**Scan module for the back of 300 mm wafers**

**Who needs it and why**
- Chip makers find particles, scratches and stains on wafer backs too late. Our wafer inspection tool needs a built-in scanner that images the back from below.
- 40 modules a year. It is a premium product: image quality and uptime come before cost.

**What it must do**
- Take SEMI M1 300 mm wafers with polished backs, and touch only their outer 3 mm.
- Image the back from edge to edge, except where the wafer is held, at 20 µm a pixel or finer.
- Show flat marks as well as particles and scratches.
- Stay sharp on wafers that bow by up to 0.3 mm, up or down.
- Scan and be ready again within 10 s. Duty: 100 wafers an hour, day and night.

**What it fits**
- Bay: 500 wide, 650 deep, 350 mm high, in all positions.
- Four M6 screws in the tool carry it, 432 mm apart across and 383 mm along.
- Mass: 30 kg at most, for two people to lift in.
- The robot loads from one narrow end. Its hand is 180 mm wide, reaches 75 mm past the wafer's centre and needs 40 mm of free height under the wafer.
- The tool supplies 24 V DC, clean dry air at 2 bar, a 37-way D-sub signal plug, and cabinet room for power electronics.

**Surroundings**
- Cleanroom at 22 °C, with clean air falling from above. Nothing may slide or roll above the wafer's level.
- Moving parts, other than those that grip the wafer, stay 5 mm clear of it.
- The tool provides guards, darkness and interlocks.

**How we make it**
- We are a precision machine and sheet-metal shop. There is no budget for moulds or casting tools; a cheap tool is acceptable only where several like pieces in each module share it.
- One fitter builds and aligns each module.

The designer's answer:

**What 20 µm and 650 mm leave me**

I start with the pixels. A good line sensor has 7,500 pixels of 10 µm. One of them across 310 mm gives 41 µm a pixel, and two give 20.7 µm before any overlap, so I need three. With f = 139 lenses 345 mm from the wafer and 233 mm from the sensors, the scale is 0.676. A pixel then covers 14.8 µm and each sensor sees 111 mm. Set 106 mm apart, the three cover 323 mm, with 5 mm of overlap at each seam.

That light path is 578 mm long, in a bay 650 mm deep, and something has to travel 310 mm. Moving the wafer would sweep 600 mm before it has a holder or a drive. Moving the whole camera means a box and lenses 210 mm long on the carriage, with three video cables that bend for every wafer. I keep wafer and cameras still and move mirrors instead.

A lamp carriage carries the lights and a scan mirror. A second carriage carries two mirrors at right angles, which turn the beam down 38 mm and back into the lenses. If the lamps run twice as fast as these roof mirrors, the path keeps its length. Behind the lenses a fold mirror sends the light down to the sensors, which saves depth.

**Two to one, but adjustable**

Ropes and pulleys with one motor would give the ratio cheaply. Bow speaks against them. At 1:8 and this scale, one pixel of blur allows 8 × 1.676 × 0.01 / 0.676² = 0.29 mm either way at the wafer. A bow of 0.3 mm exceeds that, and the wafer's own sag on three fingers can add some 0.16 mm. Focusing halfway between centre and edge leaves (0.3 + 0.16) / 2 = 0.23 mm, so I want to change the path for each wafer.

Two motors do that. One is fixed to the frame and drives the mirror carriage. The other rides on that carriage and drives the lamp carriage as far again. A small difference between them refocuses. Before each scan a laser gauge measures the wafer's height near its centre: the beam goes up at 27.8° off the upright and the polished back returns it to a receiver, where the spot moves 2 sin 27.8° = 0.93 mm for each millimetre of sag.

Both drives use a 14 × 5 ball screw, a bellows coupling and a 60 mm closed-loop stepper. I estimate 40 N a screw at most. The fixed one works harder: about 3 kg of mirror carriage at 2 m/s² and 3 kg of lamps at 4 m/s² take 18 N, and the rest is drag. At a third of its holding torque the motor gives 0.4 × 2π × 0.9 / 0.005 = 450 N. A matched pair of angular contact bearings takes the thrust of each screw. Both carriages share one pair of size 15 rails, screwed to the inner faces of the side plates. The lamp plate passes 1 mm above the fixed drive's bracket, which keeps the module low.

**Light and cables**

The scan mirror looks at the wafer 10° off the upright. A diffused LED line at 10° on the other side gives the bright field, for stains. Two more lines at 55°, focused by glass rods, give the dark field: their direct reflection misses the mirror, so only particles and scratches shine. A lamp takes at most 0.8 A × 24 V = 19 W, so the dark-field bars have 71 fin gaps each. Cutting them is slow, and I accept that at 80 bars a year.

The lamps' ribbons must follow 310 mm of travel. A drag chain of 21.5 mm radius needs a loop 55 mm high, and there is no such lane beside the lamps. A flat two-link arm, 273 mm a link, folds above the front of the mirror carriage instead. Its elbow opens from 8° to 80°, and the ribbons bend round a 38 mm drum. The riding motor travels only half as far, so its cable gets the chain, low on the left.

**Holding the wafer**

A vacuum chuck hides the back, and a ledge all round hides the edge. I use three cones with short fingers. A guided air cylinder of 6 mm bore pushes one of them: at 2 bar that is 5.6 N, against a wafer weight of 1.3 N. The fingers slope away at 5° inside their lands, so they touch at most the outer 2.75 mm. They are milled from static-dissipative PEEK. The carriages park at the end away from the robot.

**Making forty a year**

Without moulds or castings, the frame, carriages and camera box are mainly 6061 plates, milled with cutter radii in their inside corners and anodised black against stray light. The side plates are 7 mm thick, with a band that stands 6 mm proud outside, where brackets and covers screw on. Frame and camera covers and the brackets for sensors are laser-cut 5052 sheet, bent where needed. The electronics boxes are spot-welded stainless sheet; pins and spacers are turned. The four lamp controllers, one of them spare, share two extruded 6063 sections. That is 160 of each a year, which justifies simple dies.

Long glass needs care. Over 322 mm, aluminium outgrows glass by about 0.05 mm for 10 K. The roof and fold mirrors are therefore glued at the left end only, and silicone pads press them on their seats. Rails, screws, motors, bearings, lenses, sensors, mirrors and the cylinder are bought.

**Order of assembly**

The controllers go into their cradle, and the base goes on with the fixed drive already fitted. Rear wall, side plates and rails follow. The camera, with its sensors set on the bench, slides in from the rear on two pins; two set screws adjust its tilt. The electronics boxes and the tie bar come next. The lamp carriage is shimmed to the rails and enters from the front, then the mirror carriage. With the lamps at home, I tighten the lamp nut's bracket first and the nut last, so that the screw finds its own line. Crossbar, front plate, cable arm, top sheet, wafer stage and mount brackets close the module.

**Check against the brief**

- Bay: met. Width is 444 mm over the brackets and height 315 mm to the guide posts. Depth over all positions is about 583 mm, from the riding motor at its front stop to the lamps at their rear stop.
- Mass: 26 to 29 kg by estimate; to be weighed.
- Mounting: met. The bracket slots lie at 432 × 383 mm. If two brackets carried 30 kg, the upright leg of each, 3 mm thick and 44 mm wide beside its gap, would see 147 N × 8.5 mm / 66 mm³ = 19 MPa, and 27 MPa across its screw holes; 6061-T6 yields at some 275 MPa.
- Wafer contact: met, at 2.75 mm.
- Pixels: met, at 14.8 µm. The scan line runs at least 4 mm past both ends of the wafer. The fingers hide three patches, almost 8 mm deep and up to 8.5 mm wide. They hold only the outer 2.75 mm, so the rest of each patch is a miss, unless their slopes get shorter or the buyer, whom I have yet to ask, allows it.
- Flat marks, particles and scratches: both kinds of light are there; contrast is to be tested.
- Bow: not shown yet. Bow and sag together leave up to 0.23 mm of error against 0.29 mm allowed. The 0.06 mm between them must also cover the errors of the gauge, the axes and the lenses' focus, which are still to be added up. At 1:5.6 the lenses would allow only 5.6 × 1.676 × 0.01 / 0.676² = 0.2 mm, so I buy them with their stop fixed at 1:8; that halves the light and adds some diffraction, so brightness and sharpness are to be tested.
- Time: met. 155 / 25 + 155 / 100 = 7.75 s, plus short ramps.
- Robot: met. Free height is 62 mm over the tie bar, the parked lamps begin 94 mm past the wafer's centre, and the hand passes between the fingers.
- Clearance: met. The ribbon clamp comes closest, 6.5 mm below the wafer.
- Nothing sliding above the wafer: met by both axes, missed by the gripper. Its rods slide 6 to 9 mm above the wafer's underside, about 25 mm outside the edge. The cylinder must sit 9 mm lower, until its rods run wholly below the wafer. It would then clear the links of the cable arm by only 1.5 mm, with no room for the wafer plate and the top sheet that lie between them. A new seat for it, and its room over the lamps and the cable arm, which pass beneath it, have to be worked out.
- Supplies and signal plug: met for the 24 V and the 37-way plug. Motor drivers sit in the tool's cabinet. The tool must also provide a 5/2 valve for the air, two M5 earth studs, and plugs for the motors, cameras, position sensors and grip switches. The brief promises none of these, so this point stays open until the buyer agrees.
- Round-the-clock duty: to be tested. The ribbons flex some 876,000 times a year.
- Cost: not costed.
- Cleanroom: the particles that screws, chain and ribbons shed have to be counted.
- One fitter: to be tried on the first module.

Two weak spots remain. The riding screw's free end stands 200 mm beyond its bearings; how far its run-out shakes the lamps must be calculated. The travel limit trips only 0.5 mm after the scan ends, but each axis needs 0.1² / (2 × 2) = 0.0025 m, or 2.5 mm, to brake, and the mirror carriage meets its buffer 1 mm past the end of its scan. So a runaway at full speed finishes in the polyurethane buffers. Before release I have to work out whether they withstand it.

The model that follows doesn't yet have these changes, and I won't release it without them:
- the gripper's new height
- shorter slopes on the fingers, unless the buyer allows the patches that they hide

design.py (build123d, millimetres) builds the pieces and their assembly, and ends with product, the parts list, where each made piece names the folder of its shop programs. Part 1 of 8:

FILE: design.py
"""Wafer backside inspection scan module: a flatbed line scanner under a 300 mm wafer.

y runs from the motor end to the loading end. Pieces that are used once are dimensioned from the
frame's datums; repeated pieces and turned parts have their own origin and a list of places.
"""
import math
from dataclasses import dataclass
from itertools import accumulate

from build123d import *


UP, DOWN, RIGHT, LEFT, REAR, FRONT = (0, 0, 1), (0, 0, -1), (1, 0, 0), (-1, 0, 0), (0, 1, 0), (0, -1, 0)
BOTH = (-1, 1)  # left, right
PLATE, SHEET, PROFILE, STAINLESS, FREE_CUTTING = "aluminium 6061-T6", "aluminium 5052-H32", "aluminium 6063-T6", "stainless steel 304", "stainless steel 303"
HARD_ALLOY, ACETAL, PEEK = "aluminium 7075-T6", "acetal (POM)", "PEEK ESD"


def facing(way, at, across=None):
    """A place at a point, with its z axis along way and its x axis along across."""
    return Plane(origin=at, z_dir=way, x_dir=across).location


# ---------------------------------------------------------------- sizes: frame
DEPTH, FRAME_BOTTOM, FRAME_TOP = 527, 82, 282
SIDE_IN, SIDE_OUT, BAND_OUT, OVER_BRACKETS = 193, 200, 206, 444
HEEL_Y, HEEL_Z, NOSE_TOP = 504, 137, 226
BAND_Y, BAND_FOOT = (34, 512), 216.5
HOOK = [(491, FRAME_TOP), (481, 278), (486, 273), (486, 262, 3), (471, 262, 3), (471, FRAME_TOP)]
GROOVE_FLOOR, GROOVE_WIDTH = 202.5, 24
RELIEF_FLOOR, RELIEF_TOP = 198, 267
WINDOWS_Y, WINDOW_Z, WINDOW_R = [(61, 232), (267, 438)], (108, 183.5), 10
HATCHES_Y, HATCH_Z = [(157, 277), (297, 417)], (232, 266)
SIDE_HOLE, SIDE_CLIP_HOLE = (250, 194), (27, 119)
COVER_SIZE, COVER_AT, COVER_T, COVER_PITCH = (301, 50), (287, 248.5), 1, 140.5
BRACKETS_Y, BRACKET_Z, BRACKET_L, BRACKET_T, BRACKET_PITCH = (95, 478), 258, 65, 3, 48
BRACKET_TOP, BRACKET_SHELF, BRACKET_GAP, BRACKET_SLOT = 8.5, (-16.5, -13), 21, (10, 6.6)
BASE_Y, BASE_Z = (96, 456), (85, 93)
BASE_POCKETS = [((-150, 150), (301, 426), 12), ((-104, -21), (248, 278), 5), ((4, 69), (253, 279), 5)]
POCKET_DEPTH, INDEX_CABLE_HOLE = 5, (-98, 256)
SPARE_HOLES = [(-158, 416), (-105, 286), (92, 272), (146, 277), (174, 277)]
MOTOR_CABLE_HOLE = (132, 340)
LANE_X, LANE_END, LANE_DEPTH = (-70, 8), 224, 3  # room under the riding motor
REAR_WALL_Y, REAR_WALL_PORT, REAR_WALL_HOLE = (448, 456), ((-52, 41), (110, 139)), (118, 115)
FRONT_T, FRONT_Z = 8, (83, 149)
FRONT_RISE_X, FRONT_RISE_TOP = (-90, 15.5), 171
MOTOR_WINDOW = [(-78, 91, 5), (7.5, 91, 5), (7.5, 159.5, 5), (-78, 159.5, 5), (-78, 132, 4), (-88, 132, 5), (-88, 111, 5), (-78, 111, 4)]
FRONT_HOLES = [(4, (-149, 123)), (4, (-168.5, 123)), (2.5, (-159, 97)), (2.5, (-128.5, 97))]
STOP_POST_X, STOP_POST_D, STOP_POST_FLATS = 50.5, 10, (33, 41)
CROSSBAR_Y, CROSSBAR_Z, RAIL_NOTCH_X, RAIL_NOTCH_W, CROSSBAR_HOLE_X = (23, 31), (186.5, 233.5), 154, 20, 137
TIE_BAR = 8
STOP_BLOCK_X, STOP_BLOCK_Y, STOP_BLOCK_TOP, STOPS_X, STOP_Z = (-58, -4), (430, 439), 108, (-42, -12), 101.5
SHEET_T, JOGGLE_X, JOGGLE_RISE, SHEET_TONGUE = 1, (162, 167), 2.5, (156, 166)

# size 15 low-profile rail with flanged blocks
RAIL_Z, RAIL_L, RAIL_W, RAIL_H, RAIL_PITCH, RAIL_SINK = 210, 520, 15, 12.5, 60, 5.3
BLOCK_H, BLOCK_W, BLOCK_FLANGE, BLOCK_L, BLOCK_STEEL, BLOCK_HOLES = 24, 34, (52, 7), 57, 40, (26, 41)
MIRROR_BLOCK_Y, LAMP_BLOCK_Y = 70, 173
CHEEK_OUT = SIDE_IN - BLOCK_H
MIRROR_RANGE, LAMP_RANGE, SCAN_STROKE = (-6, 156), (-0.5, 157.5), 155  # from buffer to buffer, and what each axis runs in a scan
SCAN_SPEED, RETURN_SPEED = 25, 100  # of each axis; the scan line runs twice as fast, and 50 mm/s is 3400 lines a second
LAMP_LIMIT, LAMP_STOP = 310.5, 315.5  # both axes together: there the limit fork trips, and the stop screws stand a full braking distance behind it
PIN_D, PIN_SEAT, RAIL_PINS_Y, BASE_PINS_Y = 3, 3.5, (57, 477), (227, 407)  # dowels under the rails and in the base
TIGHT, EASY = -0.02, 0.02  # reamed seats of dowels
PIN_SLOT, PIN_ROOM = 5, 0.3  # the base's rear dowels stand in slots of the side plates and set the height only; room under a dowel's end

# ---------------------------------------------------------------- sizes: drives (z from the screw's fixed shoulder)
DRIVE_X, DRIVE_Z, FIXED_DRIVE_Y, RIDING_DRIVE_Y = 27, 123.5, 237, 96.5
SCREW_D, LEAD, FIXED_THREAD, RIDING_THREAD, JOURNAL_D, SHAFT_D = 14, 5, 198, 191, 10, 8
BEARING_7900, BEARING_608, BEARING_686 = (10, 13.8, 22, 6), (8, 12.5, 22, 7), (6, 8.2, 13, 5)  # bore, inner ring, outside, width
BEARING_WALL, BEARING_LIP, LIP_BORE, LOCK_NUT_L, DRIVE_END = 14, 2, 19, 8, -34
LOCK_NUT_FLATS, JOURNAL_FLATS, THREAD_SPARE = 14, 8, 1  # the thread runs on under the bearings, so that the nut clamps them at their least width
FIXED_SEAT, FLOATING_SEAT, LEAD_IN = BEARING_7900[2] - 0.01, BEARING_608[2] + 0.01, 0.5  # M7 and H7
SEAT_FACE = 0.3 - BEARING_WALL  # the outer rings stand proud of their seat even at their least width
BEARING_COVER_D, BEARING_COVER_T, BEARING_COVER_PCD, REGISTER_D, REGISTER_L = 36, 3, 29, 40, 2
COUPLING_D, COUPLING_L, COUPLING_HUB, COUPLING_AT = 25, 32, 11, -55
MOTOR_AT, MOTOR_SQUARE, MOTOR_L, MOTOR_HOLES, MOTOR_PILOT, MOTOR_FLANGE, MOTOR_SHAFT = -64.5, 60, 63.5, 50, 36, 6, 24
NUT_D, NUT_L, NUT_SPIGOT, NUT_FLANGE, NUT_FLANGE_D, NUT_FLATS, NUT_PCD = 24, 32, 8, 6, 40, 28, 32
HOUSING_W, HOUSING_H, HOUSING_BORE, BRIDGE_TOP, MOTOR_WALL_AT = 46, 44, 37, (19.5, 24.5), -52
BRACKET_FEET = (-BEARING_WALL / 2, MOTOR_WALL_AT - 6)
COLLAR_D, COLLAR_L, END_WASHER_D, END_WASHER_T = 21.5, 9.5, 12, 1.5
SLEEVE_L, BUFFER_BORE, BUFFER_L, COLLAR_PLAY = 31.5, 10.5, 5, 0.1  # the sleeve's and the collar's lengths take in their buffers
BRACKET_BUFFER, HOUSING_BUFFER, HOUSING_BUFFER_X, BUFFER_POCKET = (16, 28, 4), (8, 5), 17, (9, 4)
NUT_BRACKET_Y, NUT_FOOT_Y, NUT_FOOT_Z, NUT_HEAD = (98, 106), 102, (101.5, 108), (28, 12)
NUT_BRACKET_BORE, NUT_BRACKET_HOLE, NUT_BRACKET_SINK = 25, 5, 4.5  # the lamp nut floats in its bracket, and that under the lamp plate, until the screw has lined them up
ANCHOR_AT = (33, 35.5)
INDEX_Y, INDEX_D, INDEX_T, INDEX_SLOT, INDEX_PLATE_X, INDEX_PLATE_T = 270, 35.5, 1.5, (2, 4), (33, 82), 3

# ---------------------------------------------------------------- sizes: light path
WAFER_Y, WAFER_Z, WAFER_D = 324.5, 288.5, 300
BEAM_Z, LENS_Z, VIEW_ANGLE = 228, 190, 10
SCAN_MIRROR_Y, ROOF_Y, FOLD_Y = 180, 136, 487
SCAN_Y = SCAN_MIRROR_Y - (WAFER_Z - BEAM_Z) * math.tan(math.radians(VIEW_ANGLE))
SCAN_GLASS, ROOF_GLASS = (314, 16, 3), (322, 32, 6)
FOLD_GLASS, ROOF_SHIFT = (305.6, 30, 6), 2.5  # the upper roof mirror, where the beam is narrower, lies low under the cable arm
MIRROR_PAD, PAD_ROOM = (2.5, 20, 1.2), 1

# ---------------------------------------------------------------- sizes: mirror carriage
CROSS_Y, CROSS_Z = (55, 63), (100, 149)
MIRROR_CHEEK_IN, HOLDER_IN, HOLDER_FRONT, HOLDER_FOOT = 161, 155, 94, 184
MIRROR_CHEEK = [(CROSS_Y[1], CROSS_Z[0]), (73, CROSS_Z[0]), (88, 170, 4), (106, 170), (106, 238), (50, 238), (50, 183), (CROSS_Y[1], 183, 4)]
HOLDER = [(74, 171), (151, 171), (151, 181), (134, 200, 6), (134, 218, 6), (149, 234), (149, 245), (134, 245), (HOLDER_FRONT, 210), (HOLDER_FRONT, HOLDER_FOOT, 4), (74, HOLDER_FOOT)]
SHADE_Z, SHADE_NOTCH, SHADE_T = (172, 232), (11, 182), 1  # the cable arm's elbow passes over it
TRAY_X, TRAY_END, TRAY_T, TRAY_SKIRT, TRAY_TAPER, TRAY_HEEL = (-158, -128), 282, 1.5, (122, 140), (82, 230), 12
CHAIN_X, CHAIN_W, CHAIN_H, CHAIN_R, CHAIN_PITCH = -143, 22, 12, 21.5, 15
CHAIN_LINKS, CHAIN_KNEE, CHAIN_FOOT_Y, CHAIN_HEAD_Y = 14, 42, 146, 95
CHAIN_BORE, CHAIN_CHEEK, CHAIN_PIN, CHAIN_BAR, CHAIN_TONGUE, CHAIN_LIFT = (16, 8), 1.4, 4, (6, 11), 21, 1

# ---------------------------------------------------------------- sizes: lamp carriage
LAMP_HALF = 163
BLOCK_SHIM = 0.5  # chosen from 0 to 1 at assembly, so that the carriage fits between the rails
LAMP_PLATE_Y, LAMP_PLATE_EAR, LAMP_PLATE_Z = (96, 138), (153, 169), (155, 163.5)
LAMP_APRON = (150, 72)  # it widens the plate against the twist of the nut bracket
ARM_SEAT_Z, LAMP_BROW_Z = 248.5, 241
BRIDGE_BACK, BRIDGE_Z, BRIDGE_WEB = 226, (228, 250), 8
BRIDGE_HEEL = 202  # on the stop screws, the heel of bridge and cheeks is still 3.5 short of the tie bar
LAMP_CHEEK = [(LAMP_PLATE_Y[0], LAMP_PLATE_Z[0]), (197, LAMP_PLATE_Z[0]), (197, 223, 4), (BRIDGE_HEEL, BRIDGE_Z[0], 4), (229, BRIDGE_Z[0]), (229, 280.5), (110, 280.5), (110, LAMP_BROW_Z),
              (140, LAMP_BROW_Z, 6), (140, 181), (164, 181, 5.5), (164, 169, 5.5), (LAMP_PLATE_Y[0], 166)]
DARK_ANGLE, DARK_BOARD, DARK_ROD, ROD_D = 55, 37.6, 26, 10  # from the upright, and from the scan line
DARK_BACK, DARK_Z, DARK_BEVEL = 59.5, (-34.5, -11.5), 8
FIN_PITCH, FIN_GAP, FIN_GAPS, FIN_REACH = 4.2, 2.5, 71, 16
FIN_ROOT = [(DARK_BACK - FIN_REACH, DARK_Z[1]), (DARK_BACK, DARK_Z[1] - FIN_REACH)]  # the gaps' floor lies parallel to the bevel
BRIGHT_W, BRIGHT_Z, BRIGHT_BOARD, DIFFUSER = 15, (-46, -28), 38.6, (12.4, 2)
LED_BOARD, BOARD_T, LEDS, LED_PITCH, LED_STRINGS, LED_AMPS = (316, 10), 1.6, 36, 8.5, "ABCD", 0.2
TAPE_T, ANODE_CORES, RETURN_CORES = 0.2, ["+", "HEAT", "GND"], [*LED_STRINGS[::-1]]
LED_CORES = ANODE_CORES + RETURN_CORES
BRIDGE_RIBS, RIB_DEPTH, RIB_END = 19, 3, 210
GLUE_WELL, GLUE_PITCH = 6, 110  # wells of silicone hold the scan mirror and let the warm bridge grow

# cable arm
ARM_ROOT, ARM_ELBOW, ARM_TIP = (-138, 27), (135, 27), (-135, 67)
LINK_Z, LINK_T, LINK_TOP, LINK_FLANGE, PIVOT_D, THRUST_T = 247, 1.5, 280, 12, 6, 0.5
LINK_TAB, DRUM_D, DRUM_H = (26, 13), 38, 26
ARM_BRACKET_T, ARM_FOOT_Z = 6, (246, 252)
BUSH_D, THRUST_D, PIN_FLATS, PIN_HEAD, PIN_THREAD, POST_THREAD, END_PLAY = 8, 14, 13, 2.5, 5, 7, 0.2
BUSH_GRIP, PIVOT_PLAY = 0.08, 0.15  # a bush's bore closes by its interference, which leaves 0.07 of play
HUB_Z, HUB_H, HUB_STACK, HUB_D, HUB_BORE, HUB_TAB = 244, 24, 23, 18, 11, (26, 8)  # two ball bearings in it carry the arm's overhang
HUB_SEAT, POST_JOURNAL = BEARING_686[2] - 0.01, BEARING_686[0] - 0.01  # M7 and g6

# fork sensors
FORK_PITCH, FORK_DROP, FORK_REACH, FORK_BEAM = 12.5, 10.5, 14, 11.5
HOME_FORK_X, HOME_FORK_Z, LAMP_FORK_X, LAMP_FORK_Z, LIMIT_FORK_Y, LIMIT_FORK_Z = -140, 218, 90, 143, 440, 137
SHELF_W, SHELF_LEG, SHELF_T, SHELF_SLOT, SHELF_SLOTS_Z, SHELF_PITCH = 22, 27, 1.5, 12, 122, 11

# ---------------------------------------------------------------- sizes: camera
CAMERA_HALF, CAMERA_Y, CAMERA_Z, CAMERA_WALL = 158, (361, 517), (167, 213), 8
WELL_HALF, WELL_Y, WELL_BOTTOM, SHOULDER_Z = 182, (460, 466), 56.5, (149.5, 154)
LENS_WALL_T, LID_T, CAMERA_FLOOR_T = 12, 1.5, 2.5
LID_FRONT, LID_NOTCH_X = 311, (25, 71)
LENS_PITCH, LENS_D, LENS_L, LENS_THREAD = 106, 45, 52.5, (33, 1)  # M33 x 1 lens thread
TOP_BAR, BOTTOM_BAR = (12, 10), (16, 8)
PARTITION_Y, PARTITION_WINDOW, PARTITION_NOTCH = 457, (55, 18), (10, 9)  # here a lens's light for its own sensor is 47 wide, and what would reach the next lies outside 62
DECK_Z, DECK_W, CAMERA_BOARD, SENSOR = (84, 92), 40, (100, 38), (84, 14, 3.9)
FOCUS_GAP, SENSOR_FRAME_T, SENSOR_BOSS, JACKS = 4, 4.5, 1.5, (92, 16)  # each sensor is set up to 4 higher or lower, which takes up 1% of its lens's focal length
BAFFLE_Z, WIRE_LANE_X, WELL_PORTS_X, PORT_Z = (153.5, 159.5), LENS_PITCH / 2, (-95, 62), 71  # wires run between the lenses' cones of light
TRUNNION_AT, TRUNNION_D, TRUNNION_PLAY, TRUNNION_WEB, TRUNNION_FLARE = (505, 146), 4, 0.05, 2, (2, 1.5)
TRUNNION_BLOCK, TRUNNION_SCREWS_Z, TRUNNION_PITCH, TRUNNION_PIN_PITCH = (46, (-6.5, 10), 10), 141.5, 27, 40
TRUNNION_PORT, TILT_LOCK_Z = 17, 119
# The camera's nose rests on the rear wall by a set screw in each shoulder's toe, and these set its tilt. With them backed off, the toes land after 0.2 degrees,
# and the camera's floor is still 0.5 over the lamp plate. A spacer, faced to the gap that is left, then goes round each locking screw, so that nothing is bent.
TOE_X, TOE_GAP, TILT_PULL, TILT_SPACER = (173, WELL_HALF), 0.2, (164, 123), (4.5, 10, WELL_Y[0] - REAR_WALL_Y[1])
REAR_WALL_TOP = SHOULDER_Z[0] - TOE_GAP
# Height gauge: the left head sends its laser up and inward to the wafer, whose polished back reflects it down into the right head. The spot there moves 0.93 for each 1 of sag.
FOCUS_X, FOCUS_D, FOCUS_L, FOCUS_HEAD, FOCUS_CELL_T, CELL_GAP = 52, 33, 43, (36, 9), 4.5, 1.5
FOCUS_BORE, FOCUS_WINDOW, ADJUSTER_HOLES, ADJUSTER_THREAD, KNOB_D, KNOB_Z = 14, (24, 16), [(7, 10), (-10, 1)], 12, 10, (5, 9)
HEAD_HOLES = [(-10, 0), (0, -2.5), (0, 0), (0, 2.5), (10, 0)]
GAUGE_ANGLE = math.degrees(math.atan(FOCUS_X / (WAFER_Z - LENS_Z)))
LASER_D, LASER_L, LASER_TAIL, GAUGE_MIRROR_D, ADJUSTER_TAP = 8, 8, 13, 10, 8
BALL_D, BALL_SEAT, BALL_AT, SPRING_AT, SPRING_D, SPRING_WIRE, SPRING_POCKET = 3, 2.6, (5.5, -10), (-5.5, 10), 5, 0.6, 7

# ---------------------------------------------------------------- sizes: wafer stage
PLATE_HALF, PLATE_Y, PLATE_TOP, PLATE_CORNER = 203, (113, 466), 294, 30
OPENING_D, MOUTH_HALF, EAR_Z = 312, 158, (286, 291)
MOUTH = [(-MOUTH_HALF, 392, 3), (-143, 386), (0, WAFER_Y), (112, 432), (123, 440), (MOUTH_HALF, 440, 3)]
GRIP_AT, GRIP_SIZE = (114, 148), (102, 36)
PLATE_HOLES = [(2, (-146.5, 127)), (2, (-80.5, 127)), (3, (2.5, 160)), (2.5, (9.5, 161)), (3, (6, 135.5)), (3, (56.5, 139.5)), (2.5, (-105.5, 193))]
DOWEL_AT, DOWEL_SEAT, DOWEL_SIGHT, BEAM_PORT, BEAM_D, BEAM_MOUTH = (197, 463), 4.05, 2.8, (325, WAFER_Z), 3.5, (5, 28)
CONE_D, CONE_TIP, CONE_H, FINGER_L, SUPPORT_SCREW_X, SUPPORT_TAB = 8.5, 1.5, 12, 12, 7.5, (5.8, 3)
FINGER_LAND, FINGER_SLOPE = 7, 5
NEST_R = (WAFER_D + 0.5 + CONE_D) / 2  # three cones round a SEMI M1 300 mm wafer
SUPPORT_ANGLES, PUSHER_ANGLE, POST_ANGLES = (39.5, 160.5), 280, (219, 325)
PUSHER_STROKE, PUSHER_GRIP, PUSHER_FLOOR = 5, 3, 290.5
YOKE_X, YOKE_W, CYLINDER_X, CYLINDER_W, CYLINDER_H, RODS_Y = (12.5, 18), 29, (24, 56), 35, 11, (-11, 0, 11)
SWITCH_L, SWITCH_EAR = 19, (3.5, 5)
CARRIER, CARRIER_T = [(86.5, 164.5), (168.5, 164.5), (168.5, 209), (129.5, 209), (86.5, 184.5)], 3
CARRIER_ROW_X, CARRIER_ROW_Y = [108 + 13.75 * k for k in range(4)], 183
TARGET_AT, TARGET_D, TARGET_T, TARGET_RING_D, TARGET_RING_T = (-121, 193), 17.5, 2, 25, 5

# ---------------------------------------------------------------- sizes: electronics
STACK_X, STACK_Y, STACK_Z = 11.5, 58, 5
UNIT_W, UNIT_L, UNIT_H, PANEL_T, PANEL_H = 163, 110, 40, 1.5, 27.5
UNIT_GAP, UNIT_HEADROOM, PAD_SQUEEZE = 1.5, 1, 0.5  # each case is screwed to its own wall of the cradle, with room beside and over it
UNIT_WALL, UNIT_LEDGE, SINK_Z, SINK_FINS, SINK_PITCH, SINK_FIN, DIE_R = 7, 66.5, 24.5, 21, 6.2, 1.8, 0.5
PANEL_SCREW_X, PANEL_SCREW_Z, PANEL_BOSS_X = 78, (3, 26.3), 27.9
UNIT_BOARD, UNIT_BOARD_Z, TRANSISTOR_X, TRANSISTOR_PITCH, TRANSISTOR_H, GAP_PAD = (152.6, 104.6), 7, -52, 16, 2.3, (8, 60, 2.5)
X9_X, X3_X, SUB_Z = -27, 29, 12.5
HOOD_H, HOOD_L, PLUG_LABEL = 9.5, 15, (16, 5)
SUB_RISE, SUB_BODY = SUB_Z - UNIT_BOARD_Z - BOARD_T, (6, 11)  # a lying connector's axis over its board; depth of an upright and a lying one
CRADLE_T, CRADLE_R, CRADLE_Y, CRADLE_LIP = 3, 2, (55, 171), 22
CRADLE_IN, CRADLE_HOLE = UNIT_W + UNIT_GAP / 2, 4.2  # wide holes in the base take up the scatter of the bends
D_SUB = {9: (17.7, 25.0), 15: (26.0, 33.3), 37: (56.2, 63.5), 20: (21.0, 29.0)}  # pins: shell, posts; IEC 60807-3, and a 20-way camera socket
BOX_T, BOX_LIP, BOX_FOOT_L = 1, 14, 12
INTERFACE_X, INTERFACE_Y, CAMERA_SOCKET_Y = (-64, 103), (275, 445), 388
INTERFACE_Z = 0
VENT_D, VENT_PITCH, VENTS, VENT_ROWS = 4, 8.15, 18, (13, 21)
BOX_LID, BOX_HATCH = (156, 76), (130, 64)  # the cameras are plugged through it with the box in place
CONTROL_X, CONTROL_Y, CONTROL_Z, POWER_SOCKET_SIZE = (-125, -66), (246, 357), 0, (10.4, 8.4)
INTERFACE_BOARD, INTERFACE_BOARD_Y, CONTROL_BOARD, STANDOFF_H = (100, 100), 365, (104, 76), 8
SPACER_M, SPACER_PITCH, SPACER_L, SPACER_STUD, SPACER_AF, SPACER_DEPTH = 3, 0.5, 20, 6, 5.5, 6
MOTOR_LABEL_D, MOTOR_CAP = 50, 6
LENS_LABEL, LENS_LABEL_Y, LENS_LABEL_ANGLE = (13, 12), 318, 40
LABEL_T, WARNING_LABEL, RATING_PLATE, PART_LABEL, SERIAL_LABEL, COPPER_LABEL = 0.2, (72, 35), (102, 56), (43, 12), (34, 12), (51, 13)

# ---------------------------------------------------------------- sizes: wiring
RIBBON_W, RIBBON_T, RIBBON_Z, LINK_TIES, TIE_PITCH = 20.3, 0.95, 264.5, 29, 49.5
RIBBON_STACK = (RIBBON_W, 3 * RIBBON_T)
RIBBON_PAD = (8, 20, 4)  # on the links it lifts the ribbons past the ties' slots, so that the ties pull them down on it
CLAMP_X, CLAMP_L, CLAMP_BASE, CLAMP_T, CLAMP_PITCH, CLAMP_FOOT = -93, 35, (26, 5), 11, 28, (8, -6.5)
LINER_W, LINER_T, LINER_SQUEEZED = 8, 1, 0.75
STAY_X, STAY_W, STAY_T, STAY_PITCH, STAY_EARS = -156, 18, 1.5, 9, (22, (-11.5, -8))
LAMP_BOARD, LAMP_BOARD_AT, LAMP_BOARD_HOLES = (88, 28), (-34, RIBBON_Z), [(-22, -6.5), (15, -6.5)]
RIBBON_PADS_X, RIBBON_PITCH, LED_PADS_X = (-30, -11, 8), 1.27, 155.4
RETURNS_HEADER, ANODES_HEADER, VIDEO_HEADER, FEED_HEADER, FEEDS_HEADER, GAUGE_HEADER = (39, 0), (25, 0), (45, 20), (0, -45), (30, 18), (4, 16)  # on their boards
RIBBON_CORES, LAMP_CORES = "+ + + + A B C D GND GND GND GND GND GND GND HEAT".split(), 8
SPARE_CORES = range(10, 15)  # they keep the thermistor's line away from the lamp's, and are cut back where the ribbon is slit
INDEX_HEADER, INDEX_NETS = (30, 29), "+24V GND IN4"
VIDEO_NETS, FEED_NETS = "+12V +12V GND nPH1 nPH2 GND nRS nCP nSH ODD GND EVEN", "+24V GND LINE_A LINE_B"
GAUGE_NETS, GAUGE_PAIR = "+5V LASER +5V GND SPOTA SPOTB", (407, 79)  # the laser's two wires, then the receiver's four; a plug pair parts them under the base
GROMMET, SMALL_BUSH, LARGE_BUSH = (8, 12, 16, 2), (4.4, 6, 6), (9.6, 12, 8)  # bore, hole, and the flange and its thickness or the length
CAMERA_GROMMET, CAMERA_BUSH = (18, 22, 26, 2), (19, 22, 6)  # the cameras' plugs pass these
CLIP_D, CHAIN_CLIP_D, CLIP_REACH, RING_REACH = 4, 6, {4: 10, 6: 11}, 11
CLIP_W, CLIP_T, CLIP_LEGS, CLIP_BEND, CLIP_HOLE = 10, 1.2, 2.6, 1, 4.4
MOUNT_W, MOUNT_BRIDGE, MOUNT_H, MOUNT_SLOT = 19.5, 9, 4.5, (1.5, 3.2)
MOTOR_OUTLET = (39.5, 0, -53)
MOTOR_PLUG, SENSOR_PLUG, SWITCH_PLUG = (22.2, 9.6, 20), (2.54, 5.7, 13), (12, 24)
TIE_W, TIE_T, TIE_HEAD, TIE_SLOT = 3.6, 1, (6, 4), (4.2, 1.6)
LINK_TIES_X, LINK_TIE_Y = [LINK_TIES + n * TIE_PITCH for n in range(5)], -7
OUTER_TIES_X = (60, 140, 220)
COIL_AT, COIL_HALF, COIL_PITCH, COIL_BUNDLE, EARTHED_BUNDLE, SWITCH_COIL_BUNDLE = (-154, 251, 38.8), (53, 31), 5.4, 17, 23, 11.5
TOP_TIE, REAR_TIE, LOW_TIE = 340, 422, 520  # degrees along the coil


# ---------------------------------------------------------------- places
def on_coil(angle):
    """A place on the coil of spare cable under the base: z along the cable, y toward the coil's middle."""
    (x, y, z), (long, high), a = COIL_AT, COIL_HALF, math.radians(angle)
    return facing((0, long * math.cos(a), -high * math.sin(a)), (x - COIL_PITCH * angle / 360, y + long * math.sin(a), z + high * math.cos(a)), RIGHT)


def chain_knees(travel):
    """The angle at each pin of the drag chain. Its bend rolls on by half the carriage's travel."""
    middle, knee = CHAIN_LINKS / 2, CHAIN_KNEE
    for _ in range(20):  # until the last link meets the head's pin
        slopes = [min(max(90 + (k - middle) * knee, 0), 180) for k in range(CHAIN_LINKS)]
        reach, rise = (CHAIN_PITCH * sum(part(math.radians(a)) for a in slopes) for part in (math.cos, math.sin))
        middle += (CHAIN_HEAD_Y + travel - CHAIN_FOOT_Y - reach) / (2 * CHAIN_PITCH)
        knee *= rise / (2 * CHAIN_R)
    return [after - before for before, after in zip([0] + slopes, slopes)]


def corners(size, inset):
    return [(i * (size[0] / 2 - inset), j * (size[1] / 2 - inset)) for i in BOTH for j in BOTH]


HERE = Location()
RAILS = [facing((-s, 0, 0), (s * SIDE_IN, DEPTH - RAIL_L / 2, RAIL_Z), REAR) for s in BOTH]
MIRROR_BLOCKS, LAMP_BLOCKS = ([facing((-s, 0, 0), (s * SIDE_IN, y, RAIL_Z), REAR) for s in BOTH] for y in (MIRROR_BLOCK_Y, LAMP_BLOCK_Y))
COVERS = [facing((s, 0, 0), (s * BAND_OUT, *COVER_AT), (0, s, 0)) for s in BOTH]
BRACKETS = [facing((s, 0, 0), (s * BAND_OUT, y, BRACKET_Z), (0, s, 0)) for s in BOTH for y in BRACKETS_Y]
TRUNNIONS = [facing((s, 0, 0), (s * SIDE_IN, FOLD_Y, TRUNNION_SCREWS_Z), REAR) for s in BOTH]
FIXED_DRIVE = facing(FRONT, (DRIVE_X, FIXED_DRIVE_Y, DRIVE_Z), RIGHT)
RIDING_DRIVE = facing(REAR, (-DRIVE_X, RIDING_DRIVE_Y, DRIVE_Z), LEFT)
DRIVES = [FIXED_DRIVE, RIDING_DRIVE]
MOTORS = [drive * Pos(0, 0, MOTOR_AT) for drive in DRIVES]
COUPLINGS = [drive * Pos(0, 0, COUPLING_AT) for drive in DRIVES]
NUTS = [FIXED_DRIVE * Pos(0, 0, FIXED_DRIVE_Y - CROSS_Y[1] - NUT_SPIGOT - NUT_FLANGE), RIDING_DRIVE * Pos(0, 0, NUT_BRACKET_Y[0] - RIDING_DRIVE_Y)]
FIXED_BEARINGS = [drive * Pos(0, 0, -BEARING_LIP - k * BEARING_7900[3]) for drive in DRIVES for k in (1, 2)]
BEARING_COVER_SEAT = facing(DOWN, (0, 0, -BEARING_WALL), RIGHT)
BEARING_COVERS = [drive * BEARING_COVER_SEAT for drive in DRIVES]
SCREW_ENDS = [FIXED_DRIVE * Pos(0, 0, FIXED_THREAD + SLEEVE_L + BEARING_608[3]), RIDING_DRIVE * Pos(0, 0, RIDING_THREAD + COLLAR_L)]
THREAD_ENDS = [FIXED_DRIVE * Pos(0, 0, FIXED_THREAD), RIDING_DRIVE * Pos(0, 0, RIDING_THREAD)]
SCAN_LINE = Pos(0, SCAN_Y, WAFER_Z)
SCAN_MIRROR = Pos(0, SCAN_MIRROR_Y, BEAM_Z) * Rot(45 + VIEW_ANGLE / 2, 0, 0)
ROOF_MIRRORS = [Pos(0, ROOF_Y, BEAM_Z) * Rot(-135, 0, 0) * Pos(0, ROOF_SHIFT), Pos(0, ROOF_Y, LENS_Z) * Rot(-45, 0, 0)]
FOLD_MIRROR = Pos(0, FOLD_Y, LENS_Z) * Rot(135, 0, 0)
MIRROR_PADS = [place * facing(DOWN, (s * (glass[0] - MIRROR_PAD[0]) / 2, 0, -glass[2]), RIGHT)
               for place, glass in zip([*ROOF_MIRRORS, FOLD_MIRROR], (ROOF_GLASS, ROOF_GLASS, FOLD_GLASS)) for s in BOTH]
DARK_BARS, DARK_AIM = [SCAN_LINE, SCAN_LINE * Rot(0, 0, 180)], Rot(DARK_ANGLE, 0, 0)
BRIGHT_BAR = SCAN_LINE * Rot(-VIEW_ANGLE, 0, 0)
DARK_SEAT, BRIGHT_SEAT = DARK_AIM * Pos(0, 0, -DARK_BOARD), Pos(0, 0, -BRIGHT_BOARD)
LED_SEATS, ON_TAPE = [DARK_BARS[0] * DARK_SEAT, DARK_BARS[1] * DARK_SEAT * Rot(0, 0, 180), BRIGHT_BAR * BRIGHT_SEAT], Pos(0, 0, TAPE_T)
LED_BOARDS = [seat * ON_TAPE for seat in LED_SEATS]
LAMP_BUSHES = [facing(RIGHT, (seat * Pos(CHEEK_OUT, 0, z)).position) for seat, z in zip(LED_SEATS, (2.2, 2.2, 3.4))]
ROD_LENSES = [bar * DARK_AIM * Pos(0, 0, -DARK_ROD) for bar in DARK_BARS]
FORKS = [Pos(HOME_FORK_X, CROSSBAR_Y[1], HOME_FORK_Z), Pos(LAMP_FORK_X, CROSS_Y[1], LAMP_FORK_Z), facing(REAR, (LAMP_FORK_X, LIMIT_FORK_Y, LIMIT_FORK_Z), LEFT),
         facing(RIGHT, (DRIVE_X + FORK_DROP, INDEX_Y, BASE_Z[1] + INDEX_PLATE_T), REAR)]
CHAIN_FOOT, CHAIN_HEAD = Pos(CHAIN_X, CHAIN_FOOT_Y, BASE_Z[1] + CHAIN_LIFT + CHAIN_H / 2), Pos(CHAIN_X, CHAIN_HEAD_Y, CROSS_Z[1] - CHAIN_H / 2) * Rot(0, 180, 0)
CHAIN = list(accumulate(chain_knees(0), lambda link, knee: link * Pos(0, CHAIN_PITCH) * Rot(knee, 0, 0), initial=CHAIN_FOOT * Pos(0, -CHAIN_PITCH)))[1:]
OUTER_LINK_Z = LINK_Z + LINK_T + THRUST_T
INNER_LINK_L, OUTER_LINK_L = math.dist(ARM_ROOT, ARM_ELBOW), math.dist(ARM_ELBOW, ARM_TIP)
INNER_LINK = Pos(*ARM_ROOT, LINK_Z)
OUTER_LINK = facing(UP, (*ARM_ELBOW, OUTER_LINK_Z), Vector(ARM_TIP) - Vector(ARM_ELBOW))
DRUM_Z = OUTER_LINK_Z + LINK_T + THRUST_T + END_PLAY
PIVOTS = [Pos(*at, OUTER_LINK_Z - THRUST_T) for at in (ARM_ELBOW, ARM_TIP)]
ARM_POST, ARM_HUB = Pos(*ARM_ROOT, CROSSBAR_Z[1]), Pos(*ARM_ROOT, HUB_Z)
ARM_BEARINGS = [ARM_HUB, ARM_HUB * Pos(0, 0, HUB_STACK - BEARING_686[3])]
POST_SHOULDER, POST_SHORT = HUB_Z - CROSSBAR_Z[1], 0.5
ARM_POST_H, ARM_SPACER = POST_SHOULDER + HUB_STACK - POST_SHORT, (6.2, 8, HUB_STACK - 2 * BEARING_686[3])  # the washer clamps the inner rings and their spacer
LENSES_X = [k * LENS_PITCH for k in (-1, 0, 1)]
LENS_LABELS = [facing(FRONT, (x, LENS_LABEL_Y, LENS_Z), DOWN) * Rot(0, 0, -LENS_LABEL_ANGLE) for x in LENSES_X[1:]]
SENSOR_FRAMES = [Pos(x, FOLD_Y, DECK_Z[1] + FOCUS_GAP) for x in LENSES_X]
FOCUS_JACKS = [facing(DOWN, (lens + x, FOLD_Y + y, DECK_Z[0])) for lens in LENSES_X for x, y in corners(JACKS, 0)]
CAMERA_BOARDS = [frame * Pos(0, 0, SENSOR_FRAME_T + SENSOR_BOSS) for frame in SENSOR_FRAMES]
FOCUS_TUBES = [facing(FRONT, (s * FOCUS_X, CAMERA_Y[0], LENS_Z), RIGHT) for s in BOTH]
FOCUS_CELLS = [tube * Pos(0, 0, FOCUS_L + CELL_GAP + FOCUS_CELL_T / 2) * Rot(0, 90 - s * 90, 0) for s, tube in zip(BOTH, FOCUS_TUBES)]
GAUGE_MIRRORS = [tube * Pos(0, 0, FOCUS_WINDOW[1]) * Rot(0, 0, s * GAUGE_ANGLE) for s, tube in zip(BOTH, FOCUS_TUBES)]
ADJUSTERS, PIVOT_BALLS, CELL_SPRINGS = ([tube * Pos(s * x, y, FOCUS_L + z) for s, tube in zip(BOTH, FOCUS_TUBES) for x, y in points]
                                        for points, z in ((ADJUSTER_HOLES, CELL_GAP + FOCUS_CELL_T), ([BALL_AT], CELL_GAP / 2), ([SPRING_AT], -SPRING_POCKET)))
NEST = Pos(0, WAFER_Y, 0)
PUSHER = NEST * Rot(0, 0, PUSHER_ANGLE) * Pos(NEST_R - PUSHER_GRIP, 0, PUSHER_FLOOR)
FINGER_SEAT = Pos(0, 0, EAR_Z[1] - PUSHER_FLOOR)
SUPPORTS = [*(NEST * Rot(0, 0, a) * Pos(NEST_R, 0, EAR_Z[1]) for a in SUPPORT_ANGLES), PUSHER * FINGER_SEAT]
POSTS = [Pos(0, WAFER_Y, PLATE_TOP) * Rot(0, 0, a) * Pos(OPENING_D / 2, 0, 0) for a in POST_ANGLES]
PORTS = [(CYLINDER_X[1], s * 4.5, CYLINDER_H / 2) for s in BOTH]
BARBS = [PUSHER * facing(RIGHT, at) for at in PORTS]
SWITCH_SEATS = [Pos(45.5, s * 3, CYLINDER_H) * Rot(0, 0, 90 - s * 90) for s in BOTH]
SWITCHES = [PUSHER * seat for seat in SWITCH_SEATS]
UNITS = [Pos(STACK_X + s * (UNIT_W + UNIT_GAP) / 2, STACK_Y, STACK_Z + row * UNIT_H) for row in (0, 1) for s in BOTH]
LINK_PLATES = [Pos(STACK_X, STACK_Y, STACK_Z + row * UNIT_H) for row in (0, 1)]
X9S, X3S = ([unit * facing(FRONT, (x, PANEL_T, SUB_Z), RIGHT) for unit in UNITS] for x in (X9_X, X3_X))
REAR_CONNECTORS = [unit * facing(REAR, (X9_X, UNIT_L - PANEL_T, SUB_Z), LEFT) for unit in UNITS]
PLUGS, REAR_PLUGS = ([at * Pos(0, 0, PANEL_T + 5) for at in places[1:]] for places in (X9S, REAR_CONNECTORS))
UNIT_BOARDS = [unit * Pos(0, UNIT_L / 2, UNIT_BOARD_Z) for unit in UNITS]
TRANSISTORS = [Pos(TRANSISTOR_X, (k - 1.5) * TRANSISTOR_PITCH, BOARD_T) * Rot(0, 0, 180) for k in range(4)]
INTERFACE_BOARDS = [Pos(INTERFACE_X[0] + BOX_T + 1.2 + INTERFACE_BOARD[0] / 2, INTERFACE_BOARD_Y, INTERFACE_Z + STANDOFF_H + k * (SPACER_L + BOARD_T)) for k in range(3)]
CAMERA_SOCKETS = [facing(LEFT, (INTERFACE_X[0] + BOX_T, CAMERA_SOCKET_Y, board.position.Z + BOARD_T + SUB_RISE), FRONT) for board in INTERFACE_BOARDS]
HOST_SOCKET, SENSOR_SOCKET, POWER_SOCKET = (facing(LEFT, (CONTROL_X[0] + BOX_T, y, z), FRONT) for y, z in ((305, 15), (324, 63), (347, 27)))
CONNECTORS = [*((at, 15, PANEL_T) for at in X9S), *((at, 9, PANEL_T) for at in X3S), *((at, 20, BOX_T) for at in CAMERA_SOCKETS), (HOST_SOCKET, 37, BOX_T), (SENSOR_SOCKET, 15, BOX_T),
              *((at, 9, PANEL_T) for at in REAR_CONNECTORS)]
JACK_POSTS = [at * Pos(s * D_SUB[pins][1] / 2, 0, panel) for at, pins, panel in CONNECTORS for s in BOTH]
INTERFACE = Pos(sum(INTERFACE_X) / 2, sum(INTERFACE_Y) / 2, 0)
INTERFACE_WALLS = [INTERFACE * Rot(0, 0, a) * Pos(0, (INTERFACE_Y[1] - INTERFACE_Y[0]) / 2, 0) for a in (0, 180)]
CONTROL = facing(LEFT, (CONTROL_X[0] + BOX_T + SUB_BODY[0] + BOARD_T, sum(CONTROL_Y) / 2, 42), FRONT)
WALL_PORT = (WELL_PORTS_X[1] - INTERFACE.position.X, PORT_Z)
CAMERA_GROMMET_AT, *GROMMETS = [*(wall * facing(REAR, (WALL_PORT[0], 0, PORT_Z)) for wall in INTERFACE_WALLS),
                                facing(REAR, (WELL_PORTS_X[0], CONTROL_Y[1], PORT_Z)), facing(RIGHT, (CONTROL_X[1], 261, 45))]
CAMERA_BUSH_AT, *LARGE_BUSHES = [*(facing(FRONT, (x, WELL_Y[0], PORT_Z)) for x in WELL_PORTS_X[::-1]), facing(FRONT, (CHAIN_X, CROSS_Y[0], CROSS_Z[1] - 8)),
                                 Pos(*MOTOR_CABLE_HOLE, BASE_Z[1] - POCKET_DEPTH)]
INTERFACE_LID = facing(RIGHT, (INTERFACE_X[1], sum(INTERFACE_Y) / 2, 42), REAR)
LID_STANDOFFS = [INTERFACE_LID * facing(DOWN, (*at, 0)) for at in corners(BOX_LID, 6)]
INDEX_BUSH = Pos(*INDEX_CABLE_HOLE, BASE_Z[1] - POCKET_DEPTH)
SHEET_TOP = FRAME_TOP + SHEET_T + JOGGLE_RISE
COIL_HANGER = facing(REAR, on_coil(TOP_TIE).position, RIGHT)
STAY = Pos(-145, -20, 228) * Rot(0, 0, -30)
FRONT_TIES = {"Top ribbon tie": STAY * Rot(0, 12, 0), "Middle ribbon tie": Pos(-164, -13, 160) * Rot(8, 18, -15),
              "Low ribbon tie": Pos(-175, -MOUNT_H - RIBBON_STACK[1] / 2, 109)}  # z up the ribbons, x across them
RIBBON_SLIT = Pos(-150, 14, 72) * Rot(90, -45, -45)
RIBBON_KNEE = Pos(-173.5, -10, 77.5) * Rot(28, -19, -30)
FRONT_MOUNT = facing(FRONT, (-178, 0, FRONT_TIES["Low ribbon tie"].position.Z), RIGHT)

TIE_MOUNTS = [Pos(-111, 33, SHEET_TOP) * Rot(0, 0, 10), facing(FRONT, (-91, CROSS_Y[0], 127), RIGHT),
              facing(DOWN, (MOTOR_CABLE_HOLE[0], 284, BASE_Z[0]), RIGHT), facing(DOWN, (-121, 208, BASE_Z[0]), RIGHT), facing(FRONT, (62, REAR_WALL_Y[0], 122), RIGHT),
              *[facing(REAR, (x, CROSS_Y[1], 138), RIGHT) for x in (62, -85)], *[facing(RIGHT, (CHEEK_OUT, y, 252), REAR) for y in (121, 182)],
              *[facing(way, (s * WIRE_LANE_X, y, z), RIGHT) for way, y, z in ((UP, 425, CAMERA_Z[0]), (REAR, WELL_Y[1], 125)) for s in BOTH],
              *[facing(DOWN, (x, 497, DECK_Z[0]), RIGHT) for x in (-75, 31)],
              *[facing(DOWN, (x, y, BASE_Z[0]), RIGHT) for x, y in zip(WELL_PORTS_X, (436, 422))],
              *[facing(DOWN, (x, y, BASE_Z[0]), RIGHT) for x, y in ((0, 230), tuple(COIL_HANGER.position)[:2], (-171, 150), (-50, 192))], FRONT_MOUNT,
              *[facing(REAR, (x, WELL_Y[1], PORT_Z), RIGHT) for x in (-73, 10)], facing(DOWN, (WELL_PORTS_X[0], 378, BASE_Z[0]), RIGHT)]
LAMP_BOARD_SEAT = facing(FRONT, (LAMP_BOARD_AT[0], SCAN_Y - DARK_BACK, LAMP_BOARD_AT[1]), RIGHT)
RIBBON_CLAMP = facing(FRONT, (CLAMP_X, SCAN_Y - DARK_BACK, RIBBON_Z), RIGHT)
RIBBON_PADS = [link * facing(FRONT, (x, -1 - LINK_T, RIBBON_Z - link.position.Z), RIGHT) for link, ties in ((INNER_LINK, LINK_TIES_X), (OUTER_LINK, OUTER_TIES_X)) for x in ties]
CHAIN_CLIP, *CLIPS = [Pos(x, y, BASE_Z[1]) * Rot(0, 0, a) for x, y, a in ((CHAIN_X, 108, 0), (-158, 442, -90), (-175, 276, 0), (-8.5, 262, -90))]
LAMP_CLIPS = [facing(FRONT, (x, SCAN_Y - DARK_BACK, 267.5), DOWN) for x in (48.3, 132.3)]
SIDE_CLIP = facing(RIGHT, (-SIDE_IN, *SIDE_CLIP_HOLE), REAR) * Pos(-CLIP_REACH[CLIP_D], 0, 0)
MOTOR_PLUGS = [facing((0.25, -0.25, -1), (-112, -11, 29), (1, 1, 0)), facing((-0.3, -1, 0), (-186, 252, MOTOR_PLUG[1] / 2), (1, -0.3, 0))]
SENSOR_PLUG_AT, SMALL_PLUG_AT = facing((0, 0.45, -1), (-183, 305, 51), (0, 1, 0.45)), facing(REAR, (-176, 310, 54.5), UP)
RING_TERMINALS = [facing((0, -2, 1), (-172, y, z), RIGHT) for y, z in ((257, 30), (249, 19))]
SWITCH_PLUG_AT = facing((-0.4, 1, 0), (-43.5, 72.5, SHEET_TOP + SWITCH_PLUG[0] / 2))
SWITCH_COIL_TIE = facing((0.4, -1, 0), (57, 73, SHEET_TOP + SWITCH_COIL_BUNDLE / 2 + TIE_T), (1, 0.4, 0))
RATING_PLATE_AT, PART_LABEL_AT, SERIAL_LABEL_AT = (facing(FRONT, (x, 0, z), RIGHT) for x, z in ((140.5, 117), (31.5, 99), (71.5, 96)))
COPPER_LABELS = [Pos(114, 20.5, SHEET_TOP), Pos(191, 342, PLATE_TOP) * Rot(0, 0, 90)]
WARNING_LABELS = [facing(FRONT, (-8, CROSSBAR_Y[0], 214.5), RIGHT), facing(LEFT, (-BAND_OUT - COVER_T, 195, 252.5), FRONT), facing(LEFT, (-SIDE_OUT, 249.5, 147.5), UP),
                  *[facing(UP, (x, y, SHEET_TOP), RIGHT) for x, y in ((-117, 91), (1.5, 55), (118, 91))]]
STANDOFFS = [INTERFACE_BOARDS[0] * Pos(*at, -STANDOFF_H) for at in corners(INTERFACE_BOARD, 5)]
SPACERS = [board * Pos(*at, BOARD_T) for board in INTERFACE_BOARDS[:2] for at in corners(INTERFACE_BOARD, 5)]

# ---------------------------------------------------------------- screws
CAP, SUNK, BUTTON = "Cap screw", "Countersunk screw", "Button screw"
STANDARD = {CAP: "ISO4762", SUNK: "ISO10642", BUTTON: "ISO7380"}
PITCH = {2: 0.4, 2.5: 0.45, 3: 0.5, 4: 0.7, 5: 0.8, 6: 1.0}
RELIEF = {3: 1.1, 4: 1.3, 6: 1.6}  # width of the groove behind a thread
CLEARANCE = {2: 2.4, 2.5: 2.9, 3: 3.4, 4: 4.5, 5: 5.5, 6: 6.6}
HEAD = {CAP: {2: 3.8, 2.5: 4.5, 3: 5.5, 4: 7, 5: 8.5, 6: 10}, SUNK: {2: 4.48, 2.5: 5.6, 3: 6.72, 4: 8.96}, BUTTON: {3: 5.7, 4: 7.6, 5: 9.5}}
KEY = {CAP: {2: 1.5, 2.5: 2, 3: 2.5, 4: 3, 5: 4, 6: 5}, SUNK: {2: 1.3, 2.5: 1.5, 3: 2, 4: 2.5}, BUTTON: {3: 2, 4: 2.5, 5: 3}}
WASHER = {3: (3.2, 7, 0.5), 4: (4.3, 9, 0.8), 6: (6.4, 12, 1.6)}  # ISO 7089: bore, outside, thickness
HEX_NUT = {3: (5.5, 2.4), 5: (8, 4.7)}  # ISO 4032: across flats, height
SCREWS = []


@dataclass(eq=False)
class Screws:
    """A pattern of like screws. It gives the holes in every piece that it passes, and the screws' places."""
    kind: str
    d: float
    length: float
    grip: float  # clearance hole under the seat; the thread follows
    seats: list  # faces under the heads or washers, z outward
    frames: tuple = (HERE,)  # places at which the pattern is repeated
    sunk: float = 0  # counterbore over the seat
    through: float = 0  # tapped right through, to this depth under the seat
    washer: bool = False

    def __post_init__(self):
        self.name = f"{self.kind} M{self.d}x{self.length}"
        self.places = [frame * seat for frame in self.frames for seat in self.seats]
        self.lift = WASHER[self.d][2] if self.washer else 0
        SCREWS.append(self)


def on(way, level, points):
    """Seats on a face that looks along way; points give the other two coordinates."""
    axis = [abs(v) for v in way].index(1)
    return [facing(way, (*p[:axis], level, *p[axis:])) for p in points]


def sides(x, points):
    return on(LEFT, -x, points) + on(RIGHT, x, points)


def paired(*points):
    return [(s * u, v) for u, v in points for s in (BOTH if u else (1,))]


def polar(circle, *angles):
    return [(circle / 2 * math.cos(a), circle / 2 * math.sin(a)) for a in map(math.radians, angles)]


def about(width, centre=0):
    return centre - width / 2, centre + width / 2


def middle(span):
    return (span[0] + span[1]) / 2


SIDE_T, BASE_T = SIDE_OUT - SIDE_IN, BASE_Z[1] - BASE_Z[0]
RAIL_SCREWS = Screws(CAP, 4, 14, RAIL_H - RAIL_SINK, on(UP, RAIL_H - RAIL_SINK, [(k * RAIL_PITCH, 0) for k in range(-4, 5)]), RAILS, sunk=RAIL_SINK, through=15)
BASE_SCREWS = Screws(SUNK, 4, 16, SIDE_T, sides(SIDE_OUT, [(257 + 60 * k, middle(BASE_Z)) for k in range(4)]))
REAR_WALL_SCREWS = Screws(SUNK, 4, 16, SIDE_T, sides(SIDE_OUT, [(middle(REAR_WALL_Y), z) for z in (101.5, 131.5)]))
TIE_SCREWS = Screws(SUNK, 3, 16, SIDE_T, sides(SIDE_OUT, [(DEPTH - TIE_BAR / 2, NOSE_TOP - TIE_BAR / 2)]))
CROSSBAR_SCREWS = Screws(CAP, 4, 12, SIDE_T - 4, sides(SIDE_OUT - 4, [(middle(CROSSBAR_Y), RAIL_Z + s * 15) for s in BOTH]), sunk=4)
FRONT_SCREWS = Screws(CAP, 4, 12, SIDE_T - 4, sides(SIDE_OUT - 4, [(3, 104), (3, 134)]), sunk=4)
BRACKET_SCREWS = Screws(CAP, 6, 12, BRACKET_T, on(UP, BRACKET_T, paired((BRACKET_PITCH / 2, 0))), BRACKETS, through=12, washer=True)
COVER_SCREWS = Screws(CAP, 4, 8, COVER_T, on(UP, COVER_T, paired((0, 0), (COVER_PITCH, 0))), COVERS, through=10, washer=True)
SHEET_SCREWS = Screws(BUTTON, 4, 8, SHEET_T, on(UP, FRAME_TOP + SHEET_T, paired((197, 40), (197, 99.5))))
STOP_BLOCK_SCREWS = Screws(SUNK, 4, 16, BASE_T, on(DOWN, BASE_Z[0], [(x, middle(STOP_BLOCK_Y)) for x in (-52, -27)]))
STOP_SCREWS = Screws(CAP, 5, 20, 1, on(FRONT, NUT_FOOT_Y + LAMP_STOP + 5, [(x, STOP_Z) for x in STOPS_X]), through=25)
FORK_HOLES = paired((FORK_PITCH / 2, 0))
HOME_FORK_SCREWS = Screws(CAP, 3, 20, 15, on(REAR, 3, FORK_HOLES), FORKS[:1], through=16)
LAMP_FORK_SCREWS = Screws(CAP, 3, 10, 3, on(REAR, 3, FORK_HOLES), FORKS[1:2], through=12)
LIMIT_FORK_SCREWS = Screws(CAP, 3, 8, 3 + SHELF_T, on(REAR, 3, FORK_HOLES), FORKS[2:3], through=8)
SHELF_HOLES = [(x, SHELF_SLOTS_Z) for x in about(SHELF_PITCH, LAMP_FORK_X)]
SHELF_SCREWS = Screws(CAP, 3, 8, SHELF_T, on(FRONT, REAR_WALL_Y[0] - SHELF_T, SHELF_HOLES), through=10, washer=True)
INDEX_FORK_SCREWS = Screws(CAP, 3, 6, 3, on(REAR, 3, FORK_HOLES), FORKS[3:], through=7)
INDEX_PLATE_SCREWS = Screws(CAP, 3, 8, INDEX_PLATE_T, on(UP, BASE_Z[1] + INDEX_PLATE_T, [(INDEX_PLATE_X[1] - 6, y) for y in (INDEX_Y - 6, INDEX_Y + 6)]), through=12)

DRIVE_BRACKET_SCREWS = Screws(SUNK, 4, 16, BASE_T, on(FRONT, BASE_Z[0] - DRIVE_Z, paired(*[(16, z) for z in BRACKET_FEET])), [FIXED_DRIVE])
BEARING_COVER_HOLES = on(UP, BEARING_COVER_T, polar(BEARING_COVER_PCD, 45, 135, 225, 315))
FIXED_COVER_SCREWS = Screws(BUTTON, 3, 8, BEARING_COVER_T, BEARING_COVER_HOLES, BEARING_COVERS[:1], through=BEARING_COVER_T + BEARING_WALL)
RIDING_COVER_SCREWS = Screws(BUTTON, 3, 8, BEARING_COVER_T, BEARING_COVER_HOLES, BEARING_COVERS[1:])
RAIL_PINS = [facing((-s, 0, 0), (s * SIDE_IN, y, RAIL_Z - (RAIL_W + PIN_D) / 2)) for s in BOTH for y in RAIL_PINS_Y]
BASE_PINS_AT = [(y, middle(BASE_Z)) for y in BASE_PINS_Y]
BASE_PINS = sides(SIDE_IN, BASE_PINS_AT)
BRACKET_PINS = on(REAR, BASE_Z[1] - DRIVE_Z, [(0, z) for z in BRACKET_FEET])
MOTOR_SEATS = on(DOWN, -MOTOR_FLANGE, corners((MOTOR_HOLES, MOTOR_HOLES), 0))
MOUNT_L, HOUSING_L = CROSS_Y[0] - RIDING_DRIVE_Y - MOTOR_AT, RIDING_DRIVE_Y - CROSS_Y[1]
FIXED_MOTOR_SCREWS = Screws(CAP, 4, 14, MOTOR_FLANGE, MOTOR_SEATS, MOTORS[:1])
RIDING_MOTOR_SCREWS = Screws(CAP, 4, 35, MOTOR_FLANGE + MOUNT_L, MOTOR_SEATS, MOTORS[1:], through=38)
ANCHOR_SCREW = Screws(CAP, 4, 8, 0, on(DOWN, 0, [ANCHOR_AT]), MOTORS[1:], through=9)
HOUSING_SCREWS = Screws(CAP, 4, 35, HOUSING_L - 5, on(UP, -5, corners((HOUSING_W, HOUSING_H), 5)), [RIDING_DRIVE], sunk=5, through=38)
CLAMP_HOLES = [(8, COUPLING_HUB / 2), (8, COUPLING_L - COUPLING_HUB / 2)]
